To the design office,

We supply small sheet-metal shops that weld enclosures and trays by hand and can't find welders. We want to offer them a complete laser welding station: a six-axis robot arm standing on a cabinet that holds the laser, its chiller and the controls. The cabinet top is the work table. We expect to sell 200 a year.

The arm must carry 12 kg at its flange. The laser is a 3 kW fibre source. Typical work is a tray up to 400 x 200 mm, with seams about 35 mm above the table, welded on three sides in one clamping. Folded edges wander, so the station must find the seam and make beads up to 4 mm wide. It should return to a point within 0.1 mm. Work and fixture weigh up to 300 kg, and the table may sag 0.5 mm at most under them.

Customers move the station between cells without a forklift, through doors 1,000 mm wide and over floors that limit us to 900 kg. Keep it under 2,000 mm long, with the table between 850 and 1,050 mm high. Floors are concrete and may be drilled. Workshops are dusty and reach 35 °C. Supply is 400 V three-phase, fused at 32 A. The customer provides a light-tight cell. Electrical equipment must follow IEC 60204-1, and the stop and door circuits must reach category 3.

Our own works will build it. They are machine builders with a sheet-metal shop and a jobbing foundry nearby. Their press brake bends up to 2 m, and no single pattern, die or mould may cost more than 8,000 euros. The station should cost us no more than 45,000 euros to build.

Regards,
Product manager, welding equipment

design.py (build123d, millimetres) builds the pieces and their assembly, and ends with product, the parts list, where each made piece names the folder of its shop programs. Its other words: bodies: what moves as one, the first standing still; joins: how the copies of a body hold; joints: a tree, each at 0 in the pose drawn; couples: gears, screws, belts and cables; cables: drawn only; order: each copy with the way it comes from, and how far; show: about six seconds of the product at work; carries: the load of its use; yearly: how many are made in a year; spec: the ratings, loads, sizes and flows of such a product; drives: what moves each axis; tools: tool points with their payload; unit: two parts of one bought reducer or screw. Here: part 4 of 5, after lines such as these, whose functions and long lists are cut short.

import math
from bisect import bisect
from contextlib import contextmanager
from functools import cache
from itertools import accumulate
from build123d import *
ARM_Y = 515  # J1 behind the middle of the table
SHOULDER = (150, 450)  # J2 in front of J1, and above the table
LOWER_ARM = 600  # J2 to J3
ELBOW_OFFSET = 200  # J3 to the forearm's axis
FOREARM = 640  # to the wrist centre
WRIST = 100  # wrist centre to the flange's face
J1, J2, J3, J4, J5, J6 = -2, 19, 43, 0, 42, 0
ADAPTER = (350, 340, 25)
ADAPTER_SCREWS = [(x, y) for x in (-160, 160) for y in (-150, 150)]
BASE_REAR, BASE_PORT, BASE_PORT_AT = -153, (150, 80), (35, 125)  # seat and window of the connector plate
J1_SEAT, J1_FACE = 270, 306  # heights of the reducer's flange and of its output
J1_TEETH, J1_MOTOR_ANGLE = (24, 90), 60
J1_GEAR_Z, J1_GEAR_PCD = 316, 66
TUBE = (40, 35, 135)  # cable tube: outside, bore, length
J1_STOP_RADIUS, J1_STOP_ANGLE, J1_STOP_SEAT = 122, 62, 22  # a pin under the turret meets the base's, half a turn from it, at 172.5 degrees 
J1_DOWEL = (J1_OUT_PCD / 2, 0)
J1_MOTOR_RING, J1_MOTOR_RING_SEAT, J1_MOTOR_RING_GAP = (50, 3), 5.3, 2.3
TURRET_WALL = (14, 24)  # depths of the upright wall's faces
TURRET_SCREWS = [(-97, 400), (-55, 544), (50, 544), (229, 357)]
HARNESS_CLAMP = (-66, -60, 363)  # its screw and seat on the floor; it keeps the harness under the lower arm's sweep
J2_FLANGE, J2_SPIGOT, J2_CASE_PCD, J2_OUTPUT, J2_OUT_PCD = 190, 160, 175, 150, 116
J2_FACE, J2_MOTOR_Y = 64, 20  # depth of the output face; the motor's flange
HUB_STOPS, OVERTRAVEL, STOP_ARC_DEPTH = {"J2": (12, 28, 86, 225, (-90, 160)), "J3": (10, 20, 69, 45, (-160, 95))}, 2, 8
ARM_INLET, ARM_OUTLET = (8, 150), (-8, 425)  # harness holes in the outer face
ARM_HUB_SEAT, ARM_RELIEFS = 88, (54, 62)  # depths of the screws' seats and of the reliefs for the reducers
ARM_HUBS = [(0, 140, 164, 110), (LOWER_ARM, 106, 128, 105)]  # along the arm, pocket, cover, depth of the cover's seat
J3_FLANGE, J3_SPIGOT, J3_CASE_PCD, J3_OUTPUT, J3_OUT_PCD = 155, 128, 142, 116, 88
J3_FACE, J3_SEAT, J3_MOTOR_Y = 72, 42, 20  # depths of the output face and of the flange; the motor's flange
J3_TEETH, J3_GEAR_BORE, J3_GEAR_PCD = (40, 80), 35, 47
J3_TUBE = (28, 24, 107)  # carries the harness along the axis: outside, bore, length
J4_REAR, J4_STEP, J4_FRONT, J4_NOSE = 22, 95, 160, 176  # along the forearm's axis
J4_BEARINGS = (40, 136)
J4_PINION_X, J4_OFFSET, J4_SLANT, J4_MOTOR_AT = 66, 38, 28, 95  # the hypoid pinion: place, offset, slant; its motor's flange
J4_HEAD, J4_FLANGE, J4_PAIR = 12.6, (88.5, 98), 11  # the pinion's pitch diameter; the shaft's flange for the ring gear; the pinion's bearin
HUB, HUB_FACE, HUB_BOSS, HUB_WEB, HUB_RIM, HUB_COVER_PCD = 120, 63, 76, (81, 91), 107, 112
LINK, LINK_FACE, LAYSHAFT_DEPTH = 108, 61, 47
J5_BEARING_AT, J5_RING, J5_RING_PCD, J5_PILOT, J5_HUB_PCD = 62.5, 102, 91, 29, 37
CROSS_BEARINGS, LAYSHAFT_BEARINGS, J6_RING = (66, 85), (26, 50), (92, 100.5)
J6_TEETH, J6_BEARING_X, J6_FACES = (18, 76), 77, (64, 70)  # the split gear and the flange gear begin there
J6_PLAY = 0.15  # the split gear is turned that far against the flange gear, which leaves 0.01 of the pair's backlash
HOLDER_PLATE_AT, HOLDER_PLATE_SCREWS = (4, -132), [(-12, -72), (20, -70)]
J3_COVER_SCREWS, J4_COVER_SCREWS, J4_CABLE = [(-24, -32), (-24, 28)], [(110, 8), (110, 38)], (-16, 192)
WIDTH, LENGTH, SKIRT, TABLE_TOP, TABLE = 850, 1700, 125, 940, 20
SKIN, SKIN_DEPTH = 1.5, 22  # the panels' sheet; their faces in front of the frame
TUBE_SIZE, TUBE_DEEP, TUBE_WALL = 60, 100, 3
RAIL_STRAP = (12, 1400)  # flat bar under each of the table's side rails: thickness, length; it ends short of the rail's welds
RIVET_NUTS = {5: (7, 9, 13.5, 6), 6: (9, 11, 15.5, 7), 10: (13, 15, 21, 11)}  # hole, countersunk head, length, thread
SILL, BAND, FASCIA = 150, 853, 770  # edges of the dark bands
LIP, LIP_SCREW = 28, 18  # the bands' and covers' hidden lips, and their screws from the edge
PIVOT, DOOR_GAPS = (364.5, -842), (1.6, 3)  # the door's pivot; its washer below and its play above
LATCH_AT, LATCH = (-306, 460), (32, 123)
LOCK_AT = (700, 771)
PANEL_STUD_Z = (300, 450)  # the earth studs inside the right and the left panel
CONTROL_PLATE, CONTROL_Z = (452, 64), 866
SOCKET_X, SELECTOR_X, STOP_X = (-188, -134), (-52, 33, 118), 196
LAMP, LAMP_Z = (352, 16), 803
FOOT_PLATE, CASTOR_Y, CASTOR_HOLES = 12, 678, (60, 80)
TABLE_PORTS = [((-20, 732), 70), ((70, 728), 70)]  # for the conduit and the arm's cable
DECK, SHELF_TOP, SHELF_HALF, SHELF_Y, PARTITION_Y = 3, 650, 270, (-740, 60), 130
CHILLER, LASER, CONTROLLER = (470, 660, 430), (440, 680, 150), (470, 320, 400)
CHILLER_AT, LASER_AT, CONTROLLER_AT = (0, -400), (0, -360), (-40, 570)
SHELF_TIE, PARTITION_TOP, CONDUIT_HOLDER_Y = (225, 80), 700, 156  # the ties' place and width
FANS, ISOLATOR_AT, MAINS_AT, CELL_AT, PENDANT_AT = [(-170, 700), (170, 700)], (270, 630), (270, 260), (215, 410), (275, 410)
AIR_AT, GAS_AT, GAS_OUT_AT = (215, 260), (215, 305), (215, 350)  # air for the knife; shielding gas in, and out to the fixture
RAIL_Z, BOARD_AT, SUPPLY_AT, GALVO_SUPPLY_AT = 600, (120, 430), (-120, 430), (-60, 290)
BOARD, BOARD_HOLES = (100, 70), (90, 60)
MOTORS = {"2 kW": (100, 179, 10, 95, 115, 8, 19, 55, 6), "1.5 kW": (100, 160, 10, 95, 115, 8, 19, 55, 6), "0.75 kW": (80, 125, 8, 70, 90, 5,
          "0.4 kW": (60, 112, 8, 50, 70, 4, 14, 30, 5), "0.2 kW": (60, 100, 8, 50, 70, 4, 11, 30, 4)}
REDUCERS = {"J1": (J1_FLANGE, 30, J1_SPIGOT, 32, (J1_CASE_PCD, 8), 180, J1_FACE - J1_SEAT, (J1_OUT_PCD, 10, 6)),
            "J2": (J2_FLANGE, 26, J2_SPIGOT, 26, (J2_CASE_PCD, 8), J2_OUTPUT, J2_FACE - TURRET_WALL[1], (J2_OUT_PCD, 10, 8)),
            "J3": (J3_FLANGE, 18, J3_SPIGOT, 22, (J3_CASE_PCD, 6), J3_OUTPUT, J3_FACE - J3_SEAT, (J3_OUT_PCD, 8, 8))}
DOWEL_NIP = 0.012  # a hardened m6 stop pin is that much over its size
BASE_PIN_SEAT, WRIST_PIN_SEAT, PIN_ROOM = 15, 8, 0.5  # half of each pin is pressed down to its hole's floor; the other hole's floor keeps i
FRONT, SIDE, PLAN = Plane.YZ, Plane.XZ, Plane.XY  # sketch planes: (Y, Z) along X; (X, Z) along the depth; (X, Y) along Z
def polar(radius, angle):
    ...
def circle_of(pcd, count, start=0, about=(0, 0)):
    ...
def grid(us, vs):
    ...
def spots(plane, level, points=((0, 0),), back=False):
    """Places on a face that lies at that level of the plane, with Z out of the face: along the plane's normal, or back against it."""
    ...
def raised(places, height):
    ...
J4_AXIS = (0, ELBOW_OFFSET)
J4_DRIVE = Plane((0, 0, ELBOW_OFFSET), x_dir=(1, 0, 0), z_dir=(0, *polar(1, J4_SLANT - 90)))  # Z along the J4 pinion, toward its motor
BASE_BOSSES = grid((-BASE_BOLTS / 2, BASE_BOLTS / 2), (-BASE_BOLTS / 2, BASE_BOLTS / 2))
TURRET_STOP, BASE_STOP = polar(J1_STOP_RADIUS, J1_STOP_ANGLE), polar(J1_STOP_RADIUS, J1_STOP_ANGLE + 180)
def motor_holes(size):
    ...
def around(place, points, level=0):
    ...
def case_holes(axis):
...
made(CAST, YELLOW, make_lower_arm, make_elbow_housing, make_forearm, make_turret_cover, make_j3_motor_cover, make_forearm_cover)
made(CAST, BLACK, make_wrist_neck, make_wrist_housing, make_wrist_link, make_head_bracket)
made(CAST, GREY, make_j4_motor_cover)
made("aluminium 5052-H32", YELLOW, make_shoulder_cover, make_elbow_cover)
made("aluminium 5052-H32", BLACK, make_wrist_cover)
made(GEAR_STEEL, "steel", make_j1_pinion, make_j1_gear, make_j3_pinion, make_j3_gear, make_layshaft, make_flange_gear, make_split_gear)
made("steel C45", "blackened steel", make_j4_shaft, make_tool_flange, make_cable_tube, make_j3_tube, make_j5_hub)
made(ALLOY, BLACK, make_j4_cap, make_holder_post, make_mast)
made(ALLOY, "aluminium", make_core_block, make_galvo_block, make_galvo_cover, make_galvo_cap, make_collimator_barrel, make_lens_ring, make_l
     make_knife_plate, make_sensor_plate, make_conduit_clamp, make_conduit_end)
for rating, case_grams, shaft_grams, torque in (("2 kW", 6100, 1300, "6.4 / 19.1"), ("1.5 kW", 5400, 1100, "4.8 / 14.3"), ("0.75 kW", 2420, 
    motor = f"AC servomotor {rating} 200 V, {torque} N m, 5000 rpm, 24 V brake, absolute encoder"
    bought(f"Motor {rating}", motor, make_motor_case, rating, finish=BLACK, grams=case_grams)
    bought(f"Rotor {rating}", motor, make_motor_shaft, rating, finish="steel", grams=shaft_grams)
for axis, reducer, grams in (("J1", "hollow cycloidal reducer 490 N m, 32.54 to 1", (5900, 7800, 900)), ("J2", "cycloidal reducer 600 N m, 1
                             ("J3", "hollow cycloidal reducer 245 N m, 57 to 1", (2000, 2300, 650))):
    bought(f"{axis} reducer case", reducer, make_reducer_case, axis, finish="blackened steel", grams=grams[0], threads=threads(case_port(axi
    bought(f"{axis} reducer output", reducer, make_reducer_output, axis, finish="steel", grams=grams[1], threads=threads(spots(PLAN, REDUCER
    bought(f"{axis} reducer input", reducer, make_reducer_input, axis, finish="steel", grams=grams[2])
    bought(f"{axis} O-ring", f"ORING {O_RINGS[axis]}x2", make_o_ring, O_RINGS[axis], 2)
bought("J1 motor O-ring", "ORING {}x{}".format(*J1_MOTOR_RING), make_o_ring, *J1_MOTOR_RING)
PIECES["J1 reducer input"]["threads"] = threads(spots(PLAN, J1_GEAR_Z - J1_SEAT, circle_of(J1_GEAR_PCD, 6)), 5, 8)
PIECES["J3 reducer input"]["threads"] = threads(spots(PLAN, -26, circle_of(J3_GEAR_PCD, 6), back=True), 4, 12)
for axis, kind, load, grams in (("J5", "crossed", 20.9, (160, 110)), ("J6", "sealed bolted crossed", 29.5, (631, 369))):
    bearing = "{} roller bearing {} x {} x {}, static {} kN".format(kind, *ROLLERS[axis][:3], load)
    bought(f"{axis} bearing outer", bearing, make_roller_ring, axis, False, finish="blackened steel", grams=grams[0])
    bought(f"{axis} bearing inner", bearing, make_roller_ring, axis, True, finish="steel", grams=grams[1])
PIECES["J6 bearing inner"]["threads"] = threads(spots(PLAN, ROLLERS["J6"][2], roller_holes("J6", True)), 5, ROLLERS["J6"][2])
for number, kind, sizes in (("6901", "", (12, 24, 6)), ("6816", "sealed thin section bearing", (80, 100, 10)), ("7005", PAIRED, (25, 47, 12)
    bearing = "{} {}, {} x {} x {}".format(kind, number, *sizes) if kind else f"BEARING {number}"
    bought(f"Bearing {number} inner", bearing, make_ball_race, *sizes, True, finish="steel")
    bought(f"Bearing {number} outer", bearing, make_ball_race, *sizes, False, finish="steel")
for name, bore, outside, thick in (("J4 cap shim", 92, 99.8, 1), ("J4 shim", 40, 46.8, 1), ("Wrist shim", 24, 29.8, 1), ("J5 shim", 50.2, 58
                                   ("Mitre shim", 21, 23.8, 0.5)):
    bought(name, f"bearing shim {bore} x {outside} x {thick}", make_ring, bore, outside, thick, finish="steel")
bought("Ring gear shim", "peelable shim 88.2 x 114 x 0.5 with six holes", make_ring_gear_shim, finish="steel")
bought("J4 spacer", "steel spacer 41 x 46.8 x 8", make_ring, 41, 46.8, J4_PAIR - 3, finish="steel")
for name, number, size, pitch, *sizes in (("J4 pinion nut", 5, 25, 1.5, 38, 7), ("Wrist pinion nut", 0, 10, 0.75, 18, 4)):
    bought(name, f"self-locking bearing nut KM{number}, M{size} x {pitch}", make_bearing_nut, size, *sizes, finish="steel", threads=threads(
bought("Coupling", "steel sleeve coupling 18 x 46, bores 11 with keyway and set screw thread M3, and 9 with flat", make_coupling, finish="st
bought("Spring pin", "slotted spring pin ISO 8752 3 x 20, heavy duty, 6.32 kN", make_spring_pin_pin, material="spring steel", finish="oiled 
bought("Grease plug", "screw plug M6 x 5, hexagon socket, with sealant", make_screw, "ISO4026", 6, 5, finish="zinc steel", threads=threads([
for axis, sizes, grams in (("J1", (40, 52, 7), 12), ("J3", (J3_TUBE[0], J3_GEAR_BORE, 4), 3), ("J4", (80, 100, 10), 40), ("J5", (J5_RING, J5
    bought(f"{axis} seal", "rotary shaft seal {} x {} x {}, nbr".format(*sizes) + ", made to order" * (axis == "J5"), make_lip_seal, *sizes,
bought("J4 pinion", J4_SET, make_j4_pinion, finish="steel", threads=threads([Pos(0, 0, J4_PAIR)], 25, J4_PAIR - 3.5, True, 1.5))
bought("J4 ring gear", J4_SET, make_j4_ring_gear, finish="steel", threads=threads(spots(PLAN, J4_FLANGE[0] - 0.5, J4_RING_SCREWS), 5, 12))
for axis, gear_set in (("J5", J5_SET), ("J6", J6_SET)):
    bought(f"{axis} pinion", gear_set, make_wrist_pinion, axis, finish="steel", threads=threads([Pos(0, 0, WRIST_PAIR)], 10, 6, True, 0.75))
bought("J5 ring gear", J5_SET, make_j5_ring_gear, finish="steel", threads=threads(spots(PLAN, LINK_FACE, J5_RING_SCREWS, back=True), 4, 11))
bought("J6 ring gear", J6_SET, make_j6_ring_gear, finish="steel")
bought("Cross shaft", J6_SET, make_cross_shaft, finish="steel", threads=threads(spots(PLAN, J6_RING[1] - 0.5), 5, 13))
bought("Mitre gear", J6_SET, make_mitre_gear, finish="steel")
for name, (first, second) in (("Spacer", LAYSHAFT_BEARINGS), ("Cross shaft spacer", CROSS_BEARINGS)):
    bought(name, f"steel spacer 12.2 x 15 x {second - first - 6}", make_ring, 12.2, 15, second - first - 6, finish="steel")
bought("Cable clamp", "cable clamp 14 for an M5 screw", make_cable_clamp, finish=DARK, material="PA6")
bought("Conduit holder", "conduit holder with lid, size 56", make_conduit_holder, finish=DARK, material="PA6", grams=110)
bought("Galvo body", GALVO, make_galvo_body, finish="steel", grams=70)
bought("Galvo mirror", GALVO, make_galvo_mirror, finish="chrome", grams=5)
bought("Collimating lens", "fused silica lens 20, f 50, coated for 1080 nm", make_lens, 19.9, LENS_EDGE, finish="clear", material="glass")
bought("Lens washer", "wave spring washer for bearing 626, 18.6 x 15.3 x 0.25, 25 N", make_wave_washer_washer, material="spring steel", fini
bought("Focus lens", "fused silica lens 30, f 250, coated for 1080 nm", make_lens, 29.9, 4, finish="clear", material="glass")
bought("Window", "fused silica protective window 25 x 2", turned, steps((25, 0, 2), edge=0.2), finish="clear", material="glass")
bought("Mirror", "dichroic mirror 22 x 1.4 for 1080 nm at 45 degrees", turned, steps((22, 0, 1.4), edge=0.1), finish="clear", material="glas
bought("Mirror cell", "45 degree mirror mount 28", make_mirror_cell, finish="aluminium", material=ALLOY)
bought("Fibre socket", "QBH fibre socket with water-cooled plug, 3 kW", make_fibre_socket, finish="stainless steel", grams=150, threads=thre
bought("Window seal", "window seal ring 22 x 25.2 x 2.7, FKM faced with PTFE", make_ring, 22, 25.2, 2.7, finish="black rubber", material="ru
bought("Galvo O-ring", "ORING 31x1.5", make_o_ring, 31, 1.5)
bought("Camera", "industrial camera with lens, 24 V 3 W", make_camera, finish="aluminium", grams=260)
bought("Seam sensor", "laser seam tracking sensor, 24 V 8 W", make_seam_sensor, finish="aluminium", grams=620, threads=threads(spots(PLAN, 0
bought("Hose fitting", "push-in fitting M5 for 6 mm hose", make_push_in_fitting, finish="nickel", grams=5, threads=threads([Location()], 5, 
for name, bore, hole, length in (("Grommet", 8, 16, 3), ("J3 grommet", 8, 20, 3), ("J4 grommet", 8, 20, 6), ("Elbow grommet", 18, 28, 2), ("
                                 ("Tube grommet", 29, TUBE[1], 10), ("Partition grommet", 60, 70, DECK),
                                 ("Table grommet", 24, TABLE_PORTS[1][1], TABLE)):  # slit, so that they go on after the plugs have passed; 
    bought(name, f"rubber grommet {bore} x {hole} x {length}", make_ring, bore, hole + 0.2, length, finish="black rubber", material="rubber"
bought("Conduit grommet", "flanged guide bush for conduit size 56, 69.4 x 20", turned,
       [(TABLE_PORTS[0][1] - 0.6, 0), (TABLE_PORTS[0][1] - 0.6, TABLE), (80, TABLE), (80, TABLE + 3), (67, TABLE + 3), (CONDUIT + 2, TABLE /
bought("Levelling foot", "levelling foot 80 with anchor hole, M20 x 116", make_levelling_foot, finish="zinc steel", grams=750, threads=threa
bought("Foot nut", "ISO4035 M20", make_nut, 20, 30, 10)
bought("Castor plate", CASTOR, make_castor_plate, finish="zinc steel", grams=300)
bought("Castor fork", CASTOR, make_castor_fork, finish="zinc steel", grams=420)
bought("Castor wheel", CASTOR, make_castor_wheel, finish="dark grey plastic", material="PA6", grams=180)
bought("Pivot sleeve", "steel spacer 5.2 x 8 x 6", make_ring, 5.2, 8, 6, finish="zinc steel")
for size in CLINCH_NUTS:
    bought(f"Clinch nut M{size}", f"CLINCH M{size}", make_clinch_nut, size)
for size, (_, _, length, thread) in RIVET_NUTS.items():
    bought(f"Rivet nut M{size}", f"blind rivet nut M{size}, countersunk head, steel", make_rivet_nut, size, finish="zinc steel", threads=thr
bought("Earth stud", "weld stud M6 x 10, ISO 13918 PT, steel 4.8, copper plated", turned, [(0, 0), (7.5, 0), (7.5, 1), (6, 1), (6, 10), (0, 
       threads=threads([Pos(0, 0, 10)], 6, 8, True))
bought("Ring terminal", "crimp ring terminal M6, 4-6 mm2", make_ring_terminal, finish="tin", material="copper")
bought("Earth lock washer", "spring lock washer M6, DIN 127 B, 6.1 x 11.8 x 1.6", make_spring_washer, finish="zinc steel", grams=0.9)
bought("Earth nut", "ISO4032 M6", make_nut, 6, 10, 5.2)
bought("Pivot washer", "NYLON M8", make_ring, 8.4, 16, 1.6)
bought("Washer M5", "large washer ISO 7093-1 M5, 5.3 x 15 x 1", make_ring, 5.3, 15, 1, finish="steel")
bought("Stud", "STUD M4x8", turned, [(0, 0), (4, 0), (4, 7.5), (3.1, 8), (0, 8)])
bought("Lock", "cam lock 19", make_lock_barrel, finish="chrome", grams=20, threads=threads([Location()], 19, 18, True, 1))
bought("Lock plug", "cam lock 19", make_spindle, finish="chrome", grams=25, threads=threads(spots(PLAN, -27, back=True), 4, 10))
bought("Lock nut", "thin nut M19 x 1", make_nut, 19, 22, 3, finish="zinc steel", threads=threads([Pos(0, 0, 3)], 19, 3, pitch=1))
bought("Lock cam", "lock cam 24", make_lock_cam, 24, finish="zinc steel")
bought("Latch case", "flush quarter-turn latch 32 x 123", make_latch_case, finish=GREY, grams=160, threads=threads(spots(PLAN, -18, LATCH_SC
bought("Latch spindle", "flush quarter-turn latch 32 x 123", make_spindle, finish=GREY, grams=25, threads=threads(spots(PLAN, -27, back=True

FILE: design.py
bought("Latch bracket", "clamping bracket for the flush latch", make_latch_bracket, finish="zinc steel")
bought("Latch cam", "lock cam 33", make_lock_cam, 33, finish="zinc steel")

BUSH = threads([Location()], 22, 16, True, 1)
SELECTOR, STOP = "selector switch 22 mm, 2 positions, 24 V", "two-channel emergency stop switch 22 mm with red mushroom head, 24 V"
bought("Data socket", "panel socket 22 mm, RJ45 and USB", make_switch_body, "socket", finish="light grey plastic", grams=25, threads=BUSH)
bought("Cell socket", "panel socket 22 mm, 17 poles, for the door switch, stop button and reset button of the cell", make_switch_body, "socket", finish=DARK, grams=25, threads=BUSH)
bought("Pendant socket", "panel socket 22 mm, 17 poles, for the teach pendant", make_switch_body, "socket", finish=DARK, grams=25, threads=BUSH)
bought("Selector", SELECTOR, make_switch_body, "ring", finish="chrome", grams=25, threads=BUSH)
bought("Selector knob", SELECTOR, make_selector_knob, finish=DARK, grams=6)
bought("Stop button", STOP, make_switch_body, "ring", finish="chrome", grams=25, threads=BUSH)
bought("Stop head", STOP, make_stop_head, finish="#d8202a plastic", grams=15)
bought("Isolator", "main isolator 3-pole 400 V 40 A, 22 mm mounting", make_isolator, finish="#d8202a plastic", grams=60, threads=BUSH)
bought("Panel nut", "panel nut M22 x 1", make_nut, 22, 27, 5, finish=DARK, material="PA6", threads=threads([Pos(0, 0, 5)], 22, 5, pitch=1))
bought("Contact block", "terminal and contact block of the isolator", make_switch_contacts, finish=DARK, grams=35, threads=threads([Location()], 22, 16, pitch=1))
for name, thread, bore, flats in (("Gland", 40, 22, 46), ("Gas inlet", 22, 10, 27)):
    bought(name, f"{'cable gland' if thread == 40 else 'bulkhead union'} M{thread} x 1.5", make_gland, thread, bore, finish=DARK, material="PA6", threads=threads([Location()], thread, 12, True, 1.5))
    bought(f"{name} nut", f"lock nut M{thread} x 1.5", make_nut, thread, flats, 5, finish=DARK, material="PA6", threads=threads([Pos(0, 0, 5)], thread, 5, pitch=1.5))
SHAPES["Gas outlet"], PIECES["Gas outlet"] = SHAPES["Gas inlet"], PIECES["Gas inlet"]
bought("Battery box", "encoder battery box 6 V with screw lid", make_battery_box, finish=DARK, grams=160, threads=threads([Location()], 40, 12, True, 1.5))
bought("Arm socket", "circular panel socket M50, 60 poles, 400 V 25 A, keyed", make_arm_socket, finish="nickel", grams=220, threads=threads([Location()], 50, 16, True, 1.5) + threads([Pos(0, 0, 20)], 46, 14, True, 1.5))
bought("Arm socket nut", "lock nut M50 x 1.5", make_nut, 50, 57, 5, finish="nickel", threads=threads([Pos(0, 0, 5)], 50, 5, pitch=1.5))
bought("Arm plug", "circular angle plug with coupling ring M46, 60 poles, 400 V 25 A", make_arm_plug, finish=GREY, grams=340, threads=threads([Pos(0, 0, 20)], 46, 14, pitch=1.5))
bought("Lamp", "LED strip 24 V 3 W, green", make_block, LAMP[0] - 8, 12, 2, finish="white plastic", grams=12)
bought("Fan", "cabinet fan 120 mm with M4 inserts, 24 V 6 W", make_fan, finish=DARK, grams=250, threads=threads(spots(PLAN, 38, fan_holes((0, 0))), 4, 38))
bought("Chiller", "two-temperature water chiller for 3 kW laser, 400 V 3.5 kW, with flow switch and ducted fans of 2000 m3/h", make_chiller, finish=WHITE, grams=80000, threads=threads(CHILLER_SCREWS, 5, 14))
bought("Duct", "rectangular air duct EN 1505, 500 x 300, with flanges, galvanised", make_duct, finish="zinc steel", material="galvanised steel DX51D")
bought("Duct seal", "self-adhesive EPDM foam strip 10 x 4.2", make_duct_seal, finish="black rubber", material="foam")
bought("Laser", "fibre laser 3 kW, 1080 nm, 19 inch case, 400 V 9 kW, with two-channel interlock", make_cabinet_unit, LASER, 4, (-110, -40, 40), finish=GREY, grams=50000)
bought("Controller", "six-axis robot controller with transformer, servo drives and brake outputs, 400 V 2.5 kW, with safe torque off", make_cabinet_unit, CONTROLLER, 12, (-110, -40, 40, 110), finish=GREY, grams=45000)
bought("DIN rail", "top hat rail EN 60715 35 x 7.5 x 510", make_din_rail, finish="zinc steel")
bought("Breaker", "circuit breaker 3-pole 400 V C20, DIN rail clip", make_rail_device, 54, 82, 75, finish="light grey plastic", grams=330)
bought("Small breaker", "circuit breaker 1-pole and neutral 230 V C6, DIN rail clip", make_rail_device, 18, 82, 75, finish="light grey plastic", grams=120)
bought("Earth terminal", "earth terminal block 6 mm2, 5 ways, DIN rail clip", make_rail_device, 40, 56, 48, finish="green plastic", grams=110)
bought("Contactor", "contactor 3-pole 400 V 32 A with mirror contact, coil 24 V, DIN rail clip", make_rail_device, 45, 86, 92, finish=DARK, grams=480)
bought("Safety relay", "two-channel safety relay 24 V with monitored reset, DIN rail clip", make_rail_device, 22.5, 98, 112, finish="yellow plastic", grams=190)
bought("Gas valve", "solenoid valve 24 V 5 W with pressure switch, DIN rail clip", make_rail_device, 36, 70, 64, finish=DARK, grams=240)
for name, output in (("Power supply", "24 V 150 W, 6.5 A"), ("Galvo supply", "+/-15 V 90 W, 3 A")):
    bought(name, f"enclosed power supply {output}, 159 x 97 x 30", make_power_supply, finish="aluminium", grams=480, threads=threads(spots(PLAN, 0, SUPPLY_HOLES, back=True), 3, 7))
bought("Standoff", "hexagon standoff M3 x 10, male and female", make_standoff, finish="brass", threads=threads([Location()], 3, 6, True) + threads([Pos(0, 0, 10)], 3, 7))


# ======== Fitting aids ========

BODIES, JOINS, JOINTS, ORDER = {"frame": []}, [], [], [[]]
X, Y, Z = Vector(1, 0, 0), Vector(0, 1, 0), Vector(0, 0, 1)


def way(place, direction=Z):
    """A direction of that place, in the product's frame."""
    return (place * Pos(direction)).position - place.position


def lay(name, body, *places):
    """Adds copies of a piece to a body, and gives their names."""
    first = len(PLACES.setdefault(name, [])) + 1
    PLACES[name] += places
    names = [f"{name}-{first + k}" for k in range(len(places))]
    BODIES.setdefault(body, []).extend(names)
    return names


def put(names, come_from=None, travel=0, **more):
    ORDER[-1].append({"put": names, **({"from": xyz(come_from), "travel": travel} if travel else {}), **more})


def fit(name, body, places, travel=0, come_from=None, **joins):
    """Lays copies and puts each in along its own Z, or from a given side. A join is named as press="Housing-1"."""
    places = [places] if isinstance(places, Location) else places
    names, sides = lay(name, body, *places), {}
    for copy, place in zip(names, places):
        sides.setdefault(tuple(xyz(come_from or way(place))), []).append(copy)
        JOINS.extend([copy, other, kind] for kind, others in joins.items() for other in ([others] if isinstance(others, str) else others))
    for side, together in sides.items():
        put(together, side, travel)
    return names[0] if len(names) == 1 else names


@contextmanager
def group(name, come_from=None, travel=0, **more):
    """What is fitted inside is built on the bench, and then goes in as one."""
    ORDER.append([])
    yield
    steps_aside = ORDER.pop()
    ORDER[-1].append({"group": name, "steps": steps_aside})
    put([f"@{name}"], come_from, travel, **more)


def screws(size, length, body, frame, places, kind="Screw", travel=0):
    standard = {"Screw": "ISO4762", "Button screw": "ISO7380", "Countersunk screw": "ISO10642", "Set screw": "ISO4026"}[kind]
    name = bought(f"{kind} M{size}x{length}", f"{standard} M{size}x{length}", make_screw, standard, size, length)
    return fit(name, body, [frame * place for place in places], travel or length + 4)


def buttons(*words):
    return screws(*words, "Button screw")


def grubs(*words):
    return screws(*words, "Set screw")


def dowels(size, length, body, frame, places, into):
    name = bought(f"Dowel {size}x{length}", f"ISO2338 {size}x{length}", make_dowel, size, length)
    fit(name, body, [frame * place for place in places], length + 4, press=into)


def hardened_dowels(size, length, body, frame, places, into):
    """They go in with retaining compound, since m6 in H7 is not always tight."""
    name = bought(f"Dowel {size}x{length}", f"hardened dowel pin {size} m6 x {length}, steel, ISO 8734", make_dowel, size + DOWEL_NIP, length, material="hardened steel, 60 HRC", finish="ground steel")
    fit(name, body, [frame * place for place in places], length + 4, press=into, glue=into)


def diamond_pin(size, length, shank, body, place, centre, into):
    """Its shank is pressed into the face at a place, with its lands across the line to the pilot or round dowel that is the joint's centre."""
    name = bought(f"Diamond pin {size}x{length}", f"hardened diamond locating pin {size} x {length}, shank ground to s6, {shank} long", make_diamond_pin, size, length, shank, finish="steel")
    toward = (place.inverse() * centre).position
    fit(name, body, place * Pos(0, 0, -shank) * Rot(0, 0, math.degrees(math.atan2(toward.Y, toward.X))), length + 4, press=into)


def pin_pair(size, length, shank, body, frame, places, into):
    """A round dowel locates, and a diamond pin clocks."""
    dowels(size, length, body, frame, raised(places[:1], -shank), into)
    diamond_pin(size, length, shank, body, frame * places[1], frame * places[0], into)


def rivet_nuts(size, frame, places):
    """Each is set in the frame's tube on whose face it lies."""
    for place in (frame * place for place in places):
        tube = next(f"{name}-{k}" for name, size_of in TUBES.items() for k, at in enumerate(PLACES[name], 1)
                    if all(abs(c) < half / 2 + 0.01 for c, half in zip((at.inverse() * place).position, size_of)))
        fit(f"Rivet nut M{size}", "frame", place, RIVET_NUTS[size][2] + 4, crimp=tube)


def to_frame(frame, places, sheet=SKIN):
    """Button screws through a sheet; their rivet nuts were set in the bare frame."""
    buttons(5, 16, "frame", frame, raised(places, sheet))


def earth(name, body, place, on):
    """A stud of its own for one earth wire, which leaves along the place's X."""
    fit("Earth stud", body, place, 14, weld=on)
    fit("Ring terminal", body, place * Pos(0, 0, 1), 14)
    fit("Earth lock washer", body, place * Pos(0, 0, 2), 14)
    fit("Earth nut", body, place * Pos(0, 0, 3.6), 14)
    EARTHS[name] = (body, place)


def joint(name, on, moves, place, span=None, kind="hinge", **more):
    JOINTS.append({"name": name, "type": kind, "on": on, "moves": moves, "at": xyz(place.position), "axis": xyz(way(place)), **({"range": list(span)} if span else {}), **more})


def ball_bearing(number, place, shaft, housing, travel, outer="press"):
    """Shaft and housing are (body, copy); the inner ring is pressed."""
    rings = [lay(f"Bearing {number} {ring}", body, place)[0] for ring, (body, _) in (("inner", shaft), ("outer", housing))]
    JOINS.extend([ring, copy, kind] for ring, (_, copy), kind in zip(rings, (shaft, housing), ("press", outer)))
    put(rings, way(place) * math.copysign(1, travel), abs(travel))


@contextmanager
def servo(axis, rating, body, seat, travel):
    """A motor on its own hinge; what is fitted inside goes onto its shaft first."""
    size, flange = MOTORS[rating][5], MOTORS[rating][2]
    with group(f"{axis} motor", -way(seat), travel):
        MOTOR_OF[axis] = lay(f"Motor {rating}", body, seat) + lay(f"Rotor {rating}", f"{axis} rotor", seat)
        put(MOTOR_OF[axis])
        yield
    screws(size, 20 if size == 8 else 16, body, seat * FLIP, spots(PLAN, flange, motor_holes(rating)))
    joint(f"{axis} rotor", body, f"{axis} rotor", seat)


def reducer(axis, case, output, shaft):
    """The three parts as (body, place)."""
    return [lay(f"{axis} reducer {part}", *where)[0] for part, where in (("case", case), ("output", output), ("input", shaft))]


def case_screws(axis, length, body, seat):
    _, height, _, _, (_, size), *_ = REDUCERS[axis]
    screws(size, length, body, seat, spots(PLAN, height - size - 1, case_holes(axis)))


def spigot_ring(axis, body, seat):
    fit(f"{axis} O-ring", body, seat * Pos(0, 0, O_RING_AT), 40, -way(seat))


def grease_plugs(body, frame, ports, into):
    fit("Grease plug", body, [frame * port for port in ports], 10, glue=into)


def stop_pin(axis, body, seat):
    pin, length, radius, angle, _ = HUB_STOPS[axis]
    hardened_dowels(pin, length, body, seat, spots(PLAN, REDUCERS[axis][1] + STOP_PROUD[axis] - length, [polar(radius, angle)]), f"{axis} reducer case-1")


def output_pin(axis, body, seat, at):
    """The reducer's pilot centres the link, and this pin clocks it."""
    diamond_pin(8, 20, 9, body, seat * Pos(*at, REDUCERS[axis][6]), seat, f"{axis} reducer output-1")


def bearing_pair(number, place, shaft, housing, nut, nut_width, travel):
    """Two bearings go over a pinion's tail up to its shoulder, and a nut clamps their inner rings, which sets their preload."""
    width = SHAPES[f"Bearing {number} inner"][3]
    for level in (width, 0):
        ball_bearing(number, place * Pos(0, 0, level), shaft, housing, -travel)
    fit(nut, shaft[0], place * Pos(0, 0, -nut_width), travel, -way(place))


def conduit_holder(body, place, length):
    fit("Conduit holder", body, place, 40)
    screws(6, length, body, place, HOLDER_SCREWS)


def through_panel(name, nut, place, sheet, *moving):
    """A device from the front of a sheet, and its nut or contact block from behind."""
    names = lay(name, "frame", place) + [lay(*part, place)[0] for part in moving]
    put(names, way(place), 50)
    behind = -sheet if nut == "Contact block" else -sheet - (3 if nut == "Lock nut" else 5)
    fit(nut, "frame", place * Pos(0, 0, behind), 40, -way(place))
    return names


MOTOR_OF, EARTHS = {}, {}
TUBES = {"Upright": (TUBE_SIZE, TUBE_DEEP, UNDER - SKIRT), "Top rail": (TUBE_SIZE, 2 * CLEAR_Y, TUBE_DEEP), "Bottom rail": (TUBE_SIZE, 2 * CLEAR_Y, TUBE_SIZE),
         "Cross rail": (2 * CLEAR_X, TUBE_SIZE, TUBE_SIZE), "Arm beam": (2 * CLEAR_X, TUBE_SIZE, TUBE_DEEP)}
WORLD = Location()
ALONG_X, ALONG_Y, DEPTH = FRONT.location, Rot(-90, 0, 0), SIDE.location
B = Location((0, ARM_Y, TABLE_TOP), (0, 0, -90))
T = B * Rot(0, 0, J1)
L = T * Pos(SHOULDER[0], 0, SHOULDER[1]) * Rot(0, J2, 0)
E = L * Pos(0, 0, LOWER_ARM) * Rot(0, J3, 0)
F = E * Pos(0, 0, ELBOW_OFFSET) * Rot(J4, 0, 0)
W = F * Pos(FOREARM, 0, 0) * Rot(0, J5, 0)
H = W * Pos(WRIST, 0, 0) * Rot(J6, 0, 0)
CORNERS = [Pos(0, 0, MIDDLE) * Rot(*turn) for turn in ((0, 0, 0), (180, 0, 0), (0, 180, 0), (0, 0, 180))]  # front right, rear right, front left, rear left
HALF_TURNS = [WORLD, Rot(0, 0, 180)]

# The skin's screws, on the faces of the frame
COVER_HEIGHTS = [z - MIDDLE for z in COVER_SCREWS]
CORNER_SIDE, CORNER_END = spots(FRONT, FRAME_X, grid([LIP_SCREW - COVER_Y], COVER_HEIGHTS)), spots(SIDE, FRAME_Y, grid([COVER_X - LIP_SCREW], COVER_HEIGHTS))
SIDE_BANDS = spots(FRONT, FRAME_X, grid(BAND_SCREWS, (SILL + LIP_SCREW, BAND - LIP_SCREW)))
FRONT_BAND, FASCIA_FOOT = (spots(SIDE, FRAME_Y, grid(END_SCREWS, [z])) for z in (SILL + LIP_SCREW, FASCIA - LIP_SCREW))
KEEPERS = [CORNERS[2] * Pos(CLEAR_X, 1 - FRAME_Y, MIDDLE - LATCH_AT[1]) * Rot(0, 0, 90),
           *(corner * Pos(FRAME_X - 1, -CLEAR_Y, upright * (LOCK_AT[1] - MIDDLE)) * Rot(0, 180, 0) for corner, upright in zip(CORNERS, (1, -1, -1, 1)))]
KEEPER_FOOT, FLOOR_SCREWS = spots(SIDE, 0, KEEPER_SCREWS, back=True), spots(PLAN, DECK_Z, grid((-DECK_X, DECK_X), DECK_RAILS))


# ======== Assembly, in its order ========
# The arm's screws go in with thread locker. Motor flanges, the J4 cap, the wrist's neck and its cover get flange sealant, and each gear room is filled through its grease ports.
# Neither sealant nor grease is drawn
# After a change of motor or battery, J1 to J3 find their zero against their stop pins, and J4 to J6 by their marks (J5 at 90 degrees).


def fit_frame_side(front, rear, turn):
    post = fit("Upright", "frame", front * Pos(POST_X, -POST_Y, 0))
    rails = [fit(name, "frame", turn * Pos(POST_X, 0, z), 60, Y, weld=post) for name, z in (("Top rail", UNDER - TUBE_DEEP / 2), ("Bottom rail", LOW_RAIL))]
    fit("Rail strap", "frame", turn * Pos(POST_X, 0, UNDER - TUBE_DEEP - RAIL_STRAP[0] / 2), 60, -Z, weld=rails[0])
    return [post, fit("Upright", "frame", rear * Pos(POST_X, -POST_Y, 0), 60, Y, weld=rails), *rails]


def fit_frame():
    right = fit_frame_side(*CORNERS[:2], HALF_TURNS[0])
    members = [("Cross rail", y, LOW_RAIL) for y in DECK_RAILS] + [("Cross rail", y, UNDER - TUBE_SIZE / 2) for y in TOP_CROSS_RAILS]
    members += [("Cross rail", -END_RAIL_Y, HEADER)] + [("Arm beam", y, UNDER - TUBE_DEEP / 2) for y in ARM_BEAMS]
    meets = lambda y, z: 0 if y < -CLEAR_Y else 1 if y > CLEAR_Y else 2 if z > MIDDLE else 3
    across_frame = [(fit(name, "frame", Pos(0, y, z) * HALF_TURNS[y > CLEAR_Y], 60, -X, weld=right[meets(y, z)]), meets(y, z)) for name, y, z in members]
    with group("left side", -X, 100):
        left = fit_frame_side(*CORNERS[2:], HALF_TURNS[1])
    JOINS.extend([member, left[k], "weld"] for member, k in across_frame)
    for n, (post, x, rear) in enumerate(((right[0], 1, 0), (right[1], 1, 1), (left[0], -1, 0), (left[1], -1, 1)), 1):
        plate = Pos(x * POST_X, 0, SKIRT) * HALF_TURNS[rear] * Pos(0, -POST_Y, 0)
        fit("Foot plate", "frame", plate, 40, -Z, weld=post)
        castor = plate * Pos(0, POST_Y - CASTOR_Y, -FOOT_PLATE) * Rot(0, 0, -90)
        wheel = castor * spots(SIDE, 0, [CASTOR_WHEEL])[0]
        put(lay("Castor plate", "frame", castor) + lay("Castor fork", f"fork {n}", castor) + lay("Castor wheel", f"wheel {n}", wheel), -Z, 40)
        screws(8, 12, "frame", castor, spots(PLAN, -3, corners_of(CASTOR_HOLES[::-1]), back=True), travel=100)
        joint(f"swivel {n}", "frame", f"fork {n}", castor)
        joint(f"wheel {n}", f"fork {n}", f"wheel {n}", wheel)
        foot = plate * Pos(0, POST_Y - END_RAIL_Y, -SKIRT) * HALF_TURNS[rear]
        with group(f"foot {n}", -Z, 60):
            fit("Levelling foot", "frame", foot)
            fit("Foot nut", "frame", foot * Pos(0, 0, SKIRT - FOOT_PLATE - 10), 60)


def fit_inserts():
    for name, side, y, turn in (("door", 0, -620, -90), ("right", 0, 200, 90), ("left", 1, -200, -90), ("terminal", 0, 130, -90), ("rear", 0, 560, 90)):
        earth(f"frame to {name}", "frame", HALF_TURNS[side] * Pos(POST_X, y, DECK_Z) * Rot(0, 0, turn), f"Bottom rail-{side + 1}")
    earth("frame to fascia", "frame", Pos(-300, -END_RAIL_Y, HEADER + TUBE_SIZE / 2), "Cross rail-7")
    for frames, places in ((CORNERS, CORNER_SIDE + CORNER_END), (HALF_TURNS, SIDE_BANDS), ([WORLD], FRONT_BAND + FASCIA_FOOT), (KEEPERS, KEEPER_FOOT)):
        rivet_nuts(5, WORLD, [frame * place for frame in frames for place in places])
    rivet_nuts(6, WORLD, FLOOR_SCREWS)
    rivet_nuts(10, WORLD, spots(PLAN, UNDER, TABLE_SCREWS))


def fit_equipment():
    deck = DECK_Z + DECK
    with group("floor", path=[[0, 0, 6], [0, -LENGTH, 0]]):
        fit("Floor", "frame", WORLD)
        fit("Clinch nut M6", "frame", spots(PLAN, DECK_Z, FLOOR_NUTS, back=True), 10, press="Floor-1")
    screws(6, 20, "frame", WORLD, raised(FLOOR_SCREWS, DECK))
    fit("Chiller", "frame", Pos(*CHILLER_AT, deck), 820, -Y)
    screws(6, 12, "frame", WORLD, spots(PLAN, deck + 3, ears(CHILLER, CHILLER_AT)))
    with group("shelf", -Y, 920):
        fit("Shelf", "frame", WORLD)
        fit("Clinch nut M6", "frame", spots(PLAN, SHELF_TOP - DECK, ears(LASER, LASER_AT) + TIES_FEET, back=True), 10, press="Shelf-1")
    screws(6, 12, "frame", WORLD, spots(PLAN, deck + DECK, SHELF_SCREWS))
    with group("duct", -X, 220):
        fit("Duct", "frame", WORLD)
        fit("Duct seal", "frame", WORLD, 10, -X, glue="Duct-1")
    screws(5, 12, "frame", WORLD, spots(FRONT, -CHILLER[0] / 2 - 1.6, DUCT_SCREWS, back=True))
    fit("Laser", "frame", Pos(*LASER_AT, SHELF_TOP), 660, X)
    screws(6, 12, "frame", WORLD, spots(PLAN, SHELF_TOP + 3, ears(LASER, LASER_AT)))
    with group("switchgear", path=[[0, 0, 14], [720, 0, 0]]):
        fit("Partition", "frame", WORLD)
        fit("Clinch nut M5", "frame", spots(SIDE, -PARTITION_Y, RAIL_SCREWS), 10, press="Partition-1")
        fit("Clinch nut M6", "frame", spots(SIDE, -PARTITION_Y - DECK, TIES_HEADS, back=True) + spots(PLAN, PARTITION_TOP - DECK, PARTITION_HOLDER, back=True), 10, press="Partition-1")
        fit("Partition grommet", "frame", spots(SIDE, -PARTITION_Y, PARTITION_PORTS, back=True), 10, press="Partition-1")
        wall = lambda at: spots(SIDE, -PARTITION_Y - DECK, [at], back=True)[0]
        rail, board = wall((0, RAIL_Z)), wall(BOARD_AT)
        fit("DIN rail", "frame", rail, 20)
        buttons(5, 8, "frame", rail, spots(PLAN, 1, [(x, 0) for x, _ in RAIL_SCREWS]))
        for name, x in RAIL_DEVICES:
            fit(name, "frame", rail * Pos(x, 0, 0), 295 - x, X, clamp="DIN rail-1")
        fit("Power supply", "frame", wall(SUPPLY_AT), 20)
        fit("Galvo supply", "frame", wall(GALVO_SUPPLY_AT), 20)
        screws(3, 6, "frame", WORLD, spots(SIDE, -PARTITION_Y, SUPPLY_SCREWS))
        fit("Standoff", "frame", around(board, corners_of(BOARD_HOLES)), 15)
        fit("Interlock board", "frame", board * Pos(0, 0, 10), 20)
        screws(3, 6, "frame", board, spots(PLAN, 11.6, corners_of(BOARD_HOLES)))
    screws(6, 12, "frame", WORLD, spots(PLAN, deck + DECK, PARTITION_SCREWS))
    fit("Shelf tie", "frame", TIES, 60)
    screws(6, 12, "frame", WORLD, spots(PLAN, SHELF_TOP + DECK, TIES_FEET) + spots(SIDE, DECK - PARTITION_Y, TIES_HEADS))
    conduit_holder("frame", Pos(0, CONDUIT_HOLDER_Y, PARTITION_TOP) * Rot(0, 0, 90), 16)
    fit("Controller", "frame", Pos(*CONTROLLER_AT, deck), 640, Y)
    screws(6, 12, "frame", WORLD, spots(PLAN, deck + 3, ears(CONTROLLER, CONTROLLER_AT)))


RAIL_DEVICES = [("Small breaker", -244), ("Small breaker", -224), ("Breaker", -186), ("Contactor", -132), ("Contactor", -84), ("Breaker", -32), ("Breaker", 24), ("Safety relay", 66), ("Safety relay", 92),
                ("Earth terminal", 130), ("Gas valve", 176), ("Gas valve", 216)]


def fit_keeper(place):
    inward, up = xyz(way(place, X) * 70), [0, 0, 600]
    put(lay("Keeper", "frame", place), path=[[0, 0, -40], xyz(way(place, Y) * 10), inward, up])
    screws(5, 16, "frame", place, raised(KEEPER_FOOT, 2))
    put(ORDER[-1].pop()["put"], path=[xyz(way(place, Y) * 20), xyz(way(place, X) * 50), up])


def cam(name, body, place):
    fit(name, body, place, 15, -way(place))
    buttons(4, 8, body, place, spots(PLAN, -27, back=True))


def fit_door():
    door = Pos(0, -END_Y, 0)
    latch, = [door * place for place in spots(SIDE, 0, [LATCH_AT])]
    pivots = spots(PLAN, SILL + DOOR_GAPS[0], [PIVOT]) + spots(PLAN, FASCIA - DOOR_GAPS[1], [PIVOT], back=True)  # on its edges, with Z into the door
    with group("door", -Y, 60):
        fit("Door", "door", door)
        fit("Clinch nut M5", "door", raised(pivots, SKIN), 10, press="Door-1")
        earth("door", "door", Plane((310, SKIN - END_Y, 440), x_dir=-Z, z_dir=Y).location, "Door-1")
        put(lay("Latch case", "door", latch) + lay("Latch spindle", "latch", latch), -Y, 40)
        fit("Latch bracket", "door", latch, 40, Y)
        buttons(4, 10, "door", latch, spots(PLAN, -20.5, LATCH_SCREWS, back=True))
        cam("Latch cam", "latch", latch * Rot(0, 0, 180))
    fit("Pivot washer", "door", pivots[0] * FLIP, 30, -Y)
    fit("Pivot sleeve", "door", [place * FLIP for place in pivots], 40)
    screws(5, 10, "door", WORLD, raised([place * FLIP for place in pivots], 6), "Button screw", 40)
    joint("door", "frame", "door", pivots[0], (0, 119), after={"latch": 90})
    joint("latch", "door", "latch", latch, (0, 90), holds_by=["Latch spindle-1", "Latch case-1"])  # latch, locks and switches have their own detents

def fit_skin():
    for corner in CORNERS:
        fit("Corner cover", "frame", corner, 40, way(corner, (X - Y).normalized()))
        to_frame(corner, CORNER_SIDE)
    for corner in CORNERS[::2]:
        to_frame(corner, CORNER_END)
    with group("rear panel", Y, 80):
        fit("Rear panel", "frame", WORLD)
        outside = lambda points: spots(SIDE, -FRAME_Y - 2 * SKIN, points, back=True)
        fit("Fan", "frame", raised(outside(FANS), -SKIN - 38), 20, -Y)
        buttons(4, 12, "frame", WORLD, outside([p for at in FANS for p in fan_holes(at)]))
        for name, nut, at in (("Isolator", "Contact block", ISOLATOR_AT), ("Gland", "Gland nut", MAINS_AT), ("Gas inlet", "Gas inlet nut", AIR_AT), ("Gas inlet", "Gas inlet nut", GAS_AT),
                              ("Gas outlet", "Gas inlet nut", GAS_OUT_AT), ("Cell socket", "Panel nut", CELL_AT), ("Pendant socket", "Panel nut", PENDANT_AT)):
            through_panel(name, nut, outside([at])[0], SKIN)
        earth("rear", "frame", Plane((316, FRAME_Y + SKIN, 350), x_dir=-Z, z_dir=-Y).location, "Rear panel-1")
    for corner in CORNERS[1::2]:
        to_frame(corner, CORNER_END, 2 * SKIN)
    fit("Front band", "frame", WORLD, 40, -Y)
    to_frame(WORLD, FRONT_BAND)
    with group("fascia", -Y, 80):
        fit("Fascia", "frame", WORLD)
        earth("fascia", "frame", Plane((-300, SKIN - END_Y, 840), x_dir=X, z_dir=Y).location, "Fascia-1")
        fit("Lamp strip", "frame", WORLD, 20, -Y, glue="Fascia-1")
        fit("Lamp", "frame", spots(SIDE, END_Y - SKIN, [(0, LAMP_Z)], back=True), 40, glue="Fascia-1")
        fit("Control plate", "frame", WORLD, 20, -Y)
        panel = lambda x: spots(SIDE, END_Y + 3, [(x, CONTROL_Z)])[0]
        for x in SOCKET_X:
            through_panel("Data socket", "Panel nut", panel(x), 3 + SKIN)
        for x, name in zip(SELECTOR_X, ("power", "laser", "mode")):
            pair = through_panel("Selector", "Panel nut", panel(x), 3 + SKIN, ("Selector knob", name))
            joint(name, "frame", name, panel(x), (-60, 0), holds_by=pair)
        pair = through_panel("Stop button", "Panel nut", panel(STOP_X), 3 + SKIN, ("Stop head", "stop"))
        joint("stop", "frame", "stop", panel(STOP_X), (-5, 0), "slide", holds_by=pair)
    to_frame(WORLD, FASCIA_FOOT)
    fit_door()
    fit_keeper(KEEPERS[0])
    for n, turn in enumerate(HALF_TURNS, 1):
        out = way(turn, X)
        with group(f"sill {n}", out, 40):
            band = fit("Bottom band", "frame", turn)
            fit("Stud", "frame", [turn * place for place in spots(PLAN, SILL - SKIN, grid([SIDE_X - 10], STUDS))], 12, -Z, press=band)
        fit("Top band", "frame", turn, 40, out)
        to_frame(turn, SIDE_BANDS)
        panel = turn * Pos(SIDE_X, 0, 0) * Rot(0, 0, 90)
        with group(f"side panel {n}", turn={"at": xyz((turn * Pos(SIDE_X, 0, SILL)).position), "axis": xyz(way(turn, Y)), "angle": 8}, path=[[0, 0, 12], xyz(out * 100)]):
            sheet = fit(("Side panel", "Vent panel")[n - 1], "frame", panel)
            earth(("right", "left")[n - 1], "frame", Plane(out * (SIDE_X - SKIN) + (0, 380, PANEL_STUD_Z[n - 1]), x_dir=-Y, z_dir=-out).location, sheet)
            for s in (-1, 1):
                lock, name = panel * spots(SIDE, 0, [(s * LOCK_AT[0], LOCK_AT[1])])[0] * HALF_TURNS[s < 0], f"lock {2 * n - (s < 0)}"
                pair = through_panel("Lock", "Lock nut", lock, SKIN, ("Lock plug", name))
                cam("Lock cam", name, lock)
                joint(name, "frame", name, lock, (0, 90), holds_by=pair)
    for place in KEEPERS[1:]:
        fit_keeper(place)
    fit("Table", "frame", WORLD, 40)
    screws(10, 40, "frame", WORLD, spots(PLAN, TABLE_TOP, TABLE_SCREWS), "Countersunk screw")
    fit("Conduit grommet", "frame", Pos(*TABLE_PORTS[0][0], UNDER), 30, glue="Table-1")
    fit("Table grommet", "frame", Pos(*TABLE_PORTS[1][0], UNDER), 30, press="Table-1")


def fit_base():
    with group("base", Z, 40):
        fit("Adapter plate", "frame", B)
        pin_pair(10, 30, BASE_PIN_SEAT, "frame", B, spots(PLAN, ADAPTER[2], BASE_DOWELS), "Adapter plate-1")
        fit("Base", "frame", B, 40)
        screws(16, 30, "frame", B, spots(PLAN, 17, BASE_BOSSES, back=True))
    screws(12, 30, "frame", B, spots(PLAN, 12, ADAPTER_SCREWS))
    outside = lambda points: spots(FRONT, BASE_REAR - 2, points, back=True)
    with group("connector plate", -way(B, X), 40):
        fit("Connector plate", "frame", B)
        for name, nut, at in (("Arm socket", "Arm socket nut", PLUG_AT), ("Battery box", "Gland nut", BATTERY_AT)):
            through_panel(name, nut, B * outside([at])[0], 2)
    screws(5, 12, "frame", B, outside(PORT_SCREWS))
    fit("Arm plug", "frame", B * outside([PLUG_AT])[0], 30)
    hardened_dowels(16, 50, "frame", B, spots(PLAN, J1_SEAT - J1_STOP_SEAT, [BASE_STOP]), "Base-1")


def motor_gear(axis, teeth_at):
    place = PLACES[f"Motor {'1.5 kW' if axis == 'J1' else '0.75 kW'}"][0] * Pos(0, 0, teeth_at) * FLIP
    fit(f"{axis} pinion", f"{axis} rotor", place, 50, -way(place))
    grubs(5, 6, f"{axis} rotor", place, pinion_grub(*PINIONS[axis]))


def fit_turret():
    sun = T * Rot(0, 0, 180 / J1_TEETH[1])
    put(reducer("J1", ("frame", B * J1_REDUCER_SEAT), ("turret", T * J1_REDUCER_SEAT), ("J1 input", sun * J1_REDUCER_SEAT)), Z, 80)
    case_screws("J1", 35, "frame", B * J1_REDUCER_SEAT)
    fit("J1 gear", "J1 input", sun * Pos(0, 0, J1_GEAR_Z), 20)
    screws(5, 20, "J1 input", sun, spots(PLAN, J1_GEAR_Z + 12, circle_of(J1_GEAR_PCD, 6)))
    fit("J1 seal", "J1 input", sun * Pos(0, 0, J1_GEAR_Z + 17) * FLIP, 20, Z, press="J1 gear-1")
    fit("J1 O-ring", "turret", T * Pos(0, 0, J1_FACE - 0.5), 20)
    output_pin("J1", "turret", T * J1_REDUCER_SEAT, J1_DOWEL)
    grease_plugs("frame", B * J1_REDUCER_SEAT, case_port("J1"), "J1 reducer case-1")
    with group("turret", Z, 120):
        fit("Turret", "turret", T)
        fit("Cable tube", "turret", T * Pos(0, 0, 365 - TUBE[2]), 80, -Z, glue="Turret-1")
        fit("Tube grommet", "turret", T * Pos(0, 0, 355), 30, press="Cable tube-1")
        hardened_dowels(16, 50, "turret", T, spots(PLAN, J1_FACE + J1_STOP_SEAT, [TURRET_STOP], back=True), "Turret-1")
        grease_plugs("turret", T, sum(TURRET_GREASE, []), "Turret-1")
    screws(10, 60, "turret", T, TURRET_BOLTS)
    fit("Cable clamp", "turret", T * Pos(HARNESS_CLAMP), 20)
    buttons(5, 16, "turret", T * Pos(HARNESS_CLAMP), spots(PLAN, 6))
    fit("J1 motor O-ring", "turret", T * J1_MOTOR_SEAT * FLIP * Pos(0, 0, J1_MOTOR_RING_GAP / 2 - J1_MOTOR_RING_SEAT), 20)
    with servo("J1", "1.5 kW", "turret", T * J1_MOTOR_SEAT, 70):
        motor_gear("J1", 55)
    with group("J2 reducer", way(T, -Y), 60):
        put(reducer("J2", ("turret", T * J2_REDUCER_SEAT), ("lower arm", L * spots(SIDE, TURRET_WALL[1])[0]), ("J2 rotor", T * J2_REDUCER_SEAT)))
        spigot_ring("J2", "turret", T * J2_REDUCER_SEAT)
        stop_pin("J2", "turret", T * J2_REDUCER_SEAT)
        grease_plugs("turret", T * J2_REDUCER_SEAT, case_port("J2"), "J2 reducer case-1")
    case_screws("J2", 30, "turret", T * J2_REDUCER_SEAT)
    with servo("J2", "2 kW", "turret", T * J2_MOTOR_SEAT, 70):
        pass
    fit("Turret cover", "turret", T, 220, way(T, Y))
    screws(5, 20, "turret", T, spots(SIDE, TURRET_WALL[1], TURRET_SCREWS))
    conduit_holder("turret", T * TURRET_HOLDER_SEAT, 20)
    joint("J1", "frame", "turret", T * J1_REDUCER_SEAT, (-170 - J1, 170 - J1))  # the bare arm's; with the conduit on, which a loop under the table pays out, the controller keeps it from -30 to 35
    joint("J1 input", "turret", "J1 input", T * J1_REDUCER_SEAT)


def close_hub(axis, hub, length, cover):
    _, size, _ = REDUCERS[axis][7]
    screws(size, length, "lower arm", L, around(spots(SIDE, ARM_HUB_SEAT, [(0, hub[0])])[0], output_holes(axis)))
    fit(cover, "lower arm", L * spots(SIDE, hub[3], [(0, hub[0])])[0], 20)
    buttons(4, 10, "lower arm", L, spots(SIDE, hub[3] + 2, arm_cover_screws(*hub)))


def fit_lower_arm():
    output_pin("J2", "lower arm", L * spots(SIDE, TURRET_WALL[1])[0], (0, J2_OUT_PCD / 2))
    fit("Lower arm", "lower arm", L, 60, way(L, -Y))
    close_hub("J2", ARM_HUBS[0], 40, "Shoulder cover")
    fit("Arm grommet", "lower arm", L * spots(SIDE, 104, [ARM_OUTLET])[0], 20, press="Lower arm-1")
    joint("J2", "turret", "lower arm", L * ALONG_Y * Pos(0, 0, -J2_FACE), [end - J2 for end in HUB_STOPS["J2"][4]])  # over the table the controller ends it at 125


def fit_j4():
    axle, barrel = F * ALONG_X, E * spots(FRONT, 0, [J4_AXIS])[0]
    shaft = ("forearm", "J4 shaft-1")
    with group("J4 shaft", way(axle), 170):
        fit("J4 shaft", "forearm", axle)
        fit("Ring gear shim", "forearm", axle * Pos(0, 0, J4_FLANGE[0] - 0.5), 70, -way(axle))
        fit("J4 ring gear", "forearm", axle, 70, -way(axle))
        screws(5, 20, "forearm", axle, spots(PLAN, J4_FLANGE[1], J4_RING_SCREWS))
        ball_bearing("6816", axle * Pos(0, 0, J4_BEARINGS[0]), shaft, ("elbow", "Elbow housing-1"), -30)
        ball_bearing("6816", axle * Pos(0, 0, J4_BEARINGS[1]), shaft, ("elbow", "J4 cap-1"), 50)
    with group("J4 cap", way(barrel), 50):
        fit("J4 cap", "elbow", barrel)
        fit("J4 cap shim", "elbow", barrel * Pos(0, 0, J4_BEARINGS[1] + 10), 20, -way(barrel))
    screws(5, 12, "elbow", barrel, spots(PLAN, J4_FRONT + 3.5, J4_CAP_SCREWS))
    fit("J4 seal", "elbow", barrel * Pos(0, 0, J4_FRONT + 9) * FLIP, 30, way(barrel), press="J4 cap-1")
    motor_seat = E * J4_MOTOR_SEAT * Rot(0, 0, -90)
    fit("J4 shim", "elbow", motor_seat * Pos(0, 0, J4_PAIR + 24), 45, -way(motor_seat))
    with group("J4 pinion", -way(motor_seat), 80):
        pinion = ("J4 rotor", fit("J4 pinion", "J4 rotor", motor_seat))
        bearing_pair("7005", motor_seat * Pos(0, 0, J4_PAIR), pinion, ("elbow", "Elbow housing-1"), "J4 pinion nut", 7, 40)
    fit("J4 spacer", "elbow", motor_seat * Pos(0, 0, 3), 15, -way(motor_seat))
    with servo("J4", "0.4 kW", "elbow", motor_seat, 40):
        pass
    cover = E * J4_DRIVE.location
    with group("J4 motor cover", way(cover), 130):
        fit("J4 motor cover", "elbow", cover)
        fit("J4 grommet", "elbow", cover * spots(FRONT, 22, [J4_CABLE], back=True)[0], 25, press="J4 motor cover-1")
    screws(4, 30, "elbow", E, spots(J4_DRIVE, J4_MOTOR_AT + 22, on_j4_drive(J4_COVER_SCREWS)))
    joint("J4", "elbow", "forearm", axle * Pos(0, 0, sum(J4_BEARINGS) / 2), (-190 - J4, 190 - J4))  # with the conduit on, the controller keeps it within 90 either way


def fit_elbow():
    case, output = E * J3_REDUCER_SEAT, L * Pos(0, 0, LOWER_ARM) * J3_REDUCER_SEAT
    sun = case * Rot(0, 0, 180 / J3_TEETH[1])
    with group("elbow", way(L, Y), 60):
        fit("Elbow housing", "elbow", E)
        with group("J3 reducer", way(case), 70):
            put(reducer("J3", ("elbow", case), ("lower arm", output), ("J3 input", sun)))
            spigot_ring("J3", "elbow", case)
            fit("J3 gear", "J3 input", sun * Pos(0, 0, -J3_SEAT), 30, -way(sun))
            screws(4, 20, "J3 input", sun, spots(PLAN, 4.5 - J3_SEAT, circle_of(J3_GEAR_PCD, 6), back=True))
            fit("J3 seal", "J3 input", sun * Pos(0, 0, -J3_SEAT), 20, -way(sun), press="J3 gear-1")
            stop_pin("J3", "elbow", case)
            grease_plugs("elbow", case, case_port("J3"), "J3 reducer case-1")
        case_screws("J3", 20, "elbow", case)
        output_pin("J3", "lower arm", output, (0, J3_OUT_PCD / 2))
        fit("J3 tube", "elbow", E * spots(SIDE, J3_TUBE[2] - J3_MOTOR_Y, back=True)[0], 120, glue="Elbow housing-1")
        grease_plugs("elbow", E, sum(ELBOW_GREASE, []), "Elbow housing-1")
        with servo("J3", "0.75 kW", "elbow", E * J3_MOTOR_SEAT, 50):
            motor_gear("J3", 36)
        fit("J3 motor cover", "elbow", E, 140, way(E, Y))
        screws(4, 30, "elbow", E, spots(SIDE, -J3_MOTOR_Y - 23, J3_COVER_SCREWS, back=True))
        fit("J3 grommet", "elbow", E * spots(FRONT, -15, [J3_CABLE])[0], 12, press="J3 motor cover-1")
        fit("Holder plate", "elbow", E, 20, way(E, Y))
        screws(6, 16, "elbow", E, spots(SIDE, -J3_MOTOR_Y - 6, HOLDER_PLATE_SCREWS, back=True))
        conduit_holder("elbow", E * PLATE_HOLDER_SEAT, 14)
        fit_j4()
        fit("Holder post", "elbow", E, 20)
        conduit_holder("elbow", E * POST_HOLDER_SEAT, 40)
    close_hub("J3", ARM_HUBS[1], 30, "Elbow cover")
    fit("Elbow grommet", "lower arm", L * spots(SIDE, ARM_HUBS[1][3], [(0, LOWER_ARM)])[0], 20, press="Elbow cover-1")
    joint("J3", "lower arm", "elbow", E * ALONG_Y * Pos(0, 0, -J3_FACE), [end - J3 for end in HUB_STOPS["J3"][4]])  # against the lower arm; with J2's travel the forearm turns over 505 degrees
    # The controller ends J3 at 88, where the wrist housing nears the lower arm's hub, and finds its zero at the other stop.
    joint("J3 input", "elbow", "J3 input", case)


def fit_wrist_link():
    lay_axis = W * spots(FRONT, 0, [LAYSHAFT_AT])[0] * Rot(0, 0, 180 / J6_TEETH[0] + math.degrees(J6_PLAY / J6_TEETH[0]))
    flange, ring, hub = H * spots(FRONT, -WRIST)[0], W * DEPTH, F * spots(SIDE, 0, [(FOREARM, 0)])[0]
    link = ("wrist", fit("Wrist link", "wrist", W))
    grease_plugs("wrist", W, sum(LINK_GREASE, []), link[1])
    fit("Mitre shim", "wrist", lay_axis * Pos(0, 0, LAYSHAFT_BEARINGS[0] - 0.5), 70)
    with group("layshaft", way(lay_axis), 90):
        shaft = ("layshaft", fit("Layshaft", "layshaft", lay_axis))
        ball_bearing("6901", lay_axis * Pos(0, 0, LAYSHAFT_BEARINGS[1]), shaft, link, -60, "glue")
        fit("Spacer", "layshaft", lay_axis * Pos(0, 0, LAYSHAFT_BEARINGS[0] + 6), 50, -way(lay_axis))
        ball_bearing("6901", lay_axis * Pos(0, 0, LAYSHAFT_BEARINGS[0]), shaft, link, -30, "glue")
    put(lay("Mitre gear", "layshaft", lay_axis), path=[xyz(way(lay_axis) * -17), xyz(way(ring) * 50)])
    fit("Spring pin", "layshaft", lay_axis * spots(FRONT, -SPRING_PIN_L / 2, [(0, MITRE_PIN)], back=True)[0] * Rot(0, 0, 90), 45, press="Layshaft-1")
    fit("J6 seal", "wrist", W * spots(FRONT, 53)[0], 40, press=link[1])
    with group("J6 bearing", way(flange), 50):
        put(lay("J6 bearing outer", "wrist", W * spots(FRONT, J6_BEARING_X)[0]) + lay("J6 bearing inner", "flange", flange * Pos(0, 0, J6_BEARING_X)))
        fit("Flange gear", "flange", flange, 20, -way(flange))
        fit("Split gear", "flange", flange * Rot(0, 0, -math.degrees(2 * J6_PLAY / J6_TEETH[1])), 25, -way(flange))
        screws(5, 20, "flange", flange, spots(PLAN, J6_FACES[0], roller_holes("J6", True)[::2], back=True))
    screws(5, 20, "wrist", W, spots(FRONT, J6_BEARING_X + 9.7, roller_holes("J6", False)))
    with group("tool flange", way(FLANGE), 20):
        fit("Tool flange", "flange", FLANGE)
        dowels(4, 12, "flange", FLANGE, spots(PLAN, -6, [FLANGE_DOWEL]), "Tool flange-1")
    screws(5, 12, "flange", FLANGE, spots(PLAN, -5.3, roller_holes("J6", True)[1::2]))
    fit("J5 outer shim", "wrist", ring * Pos(0, 0, LINK_FACE), 20)
    with group("J5 hub", way(ring), 50):
        sleeve = ("forearm", fit("J5 hub", "forearm", hub * FLIP))
        fit("Mitre shim", "forearm", hub * Pos(0, 0, CROSS_BEARINGS[1] + 6), 40, -way(hub))
        with group("cross shaft", -way(hub), 50):
            shaft = ("cross shaft", fit("Cross shaft", "cross shaft", hub))
            ball_bearing("6901", hub * Pos(0, 0, CROSS_BEARINGS[0]), shaft, sleeve, 45, "glue")
            fit("Cross shaft spacer", "cross shaft", hub * Pos(0, 0, CROSS_BEARINGS[0] + 6), 35)
            ball_bearing("6901", hub * Pos(0, 0, CROSS_BEARINGS[1]), shaft, sleeve, 25, "glue")
        put(lay("J5 bearing outer", "wrist", ring * Pos(0, 0, J5_BEARING_AT)) + lay("J5 bearing inner", "forearm", hub * Pos(0, 0, J5_BEARING_AT)), way(ring), 45)
    fit("J5 ring gear", "wrist", ring, 50)
    screws(4, 30, "wrist", W, spots(SIDE, 39, J5_RING_SCREWS, back=True))
    fit("J5 shim", "forearm", hub * Pos(0, 0, HUB_BOSS - 0.5), 30)
    joint("layshaft", "wrist", "layshaft", lay_axis * Pos(0, 0, 40))
    joint("J6", "wrist", "flange", flange * Pos(0, 0, J6_BEARING_X + 7.5), (-360 - J6, 360 - J6))  # with the head on, the controller keeps it from -90 to 15, where the mast nears the wrist housing
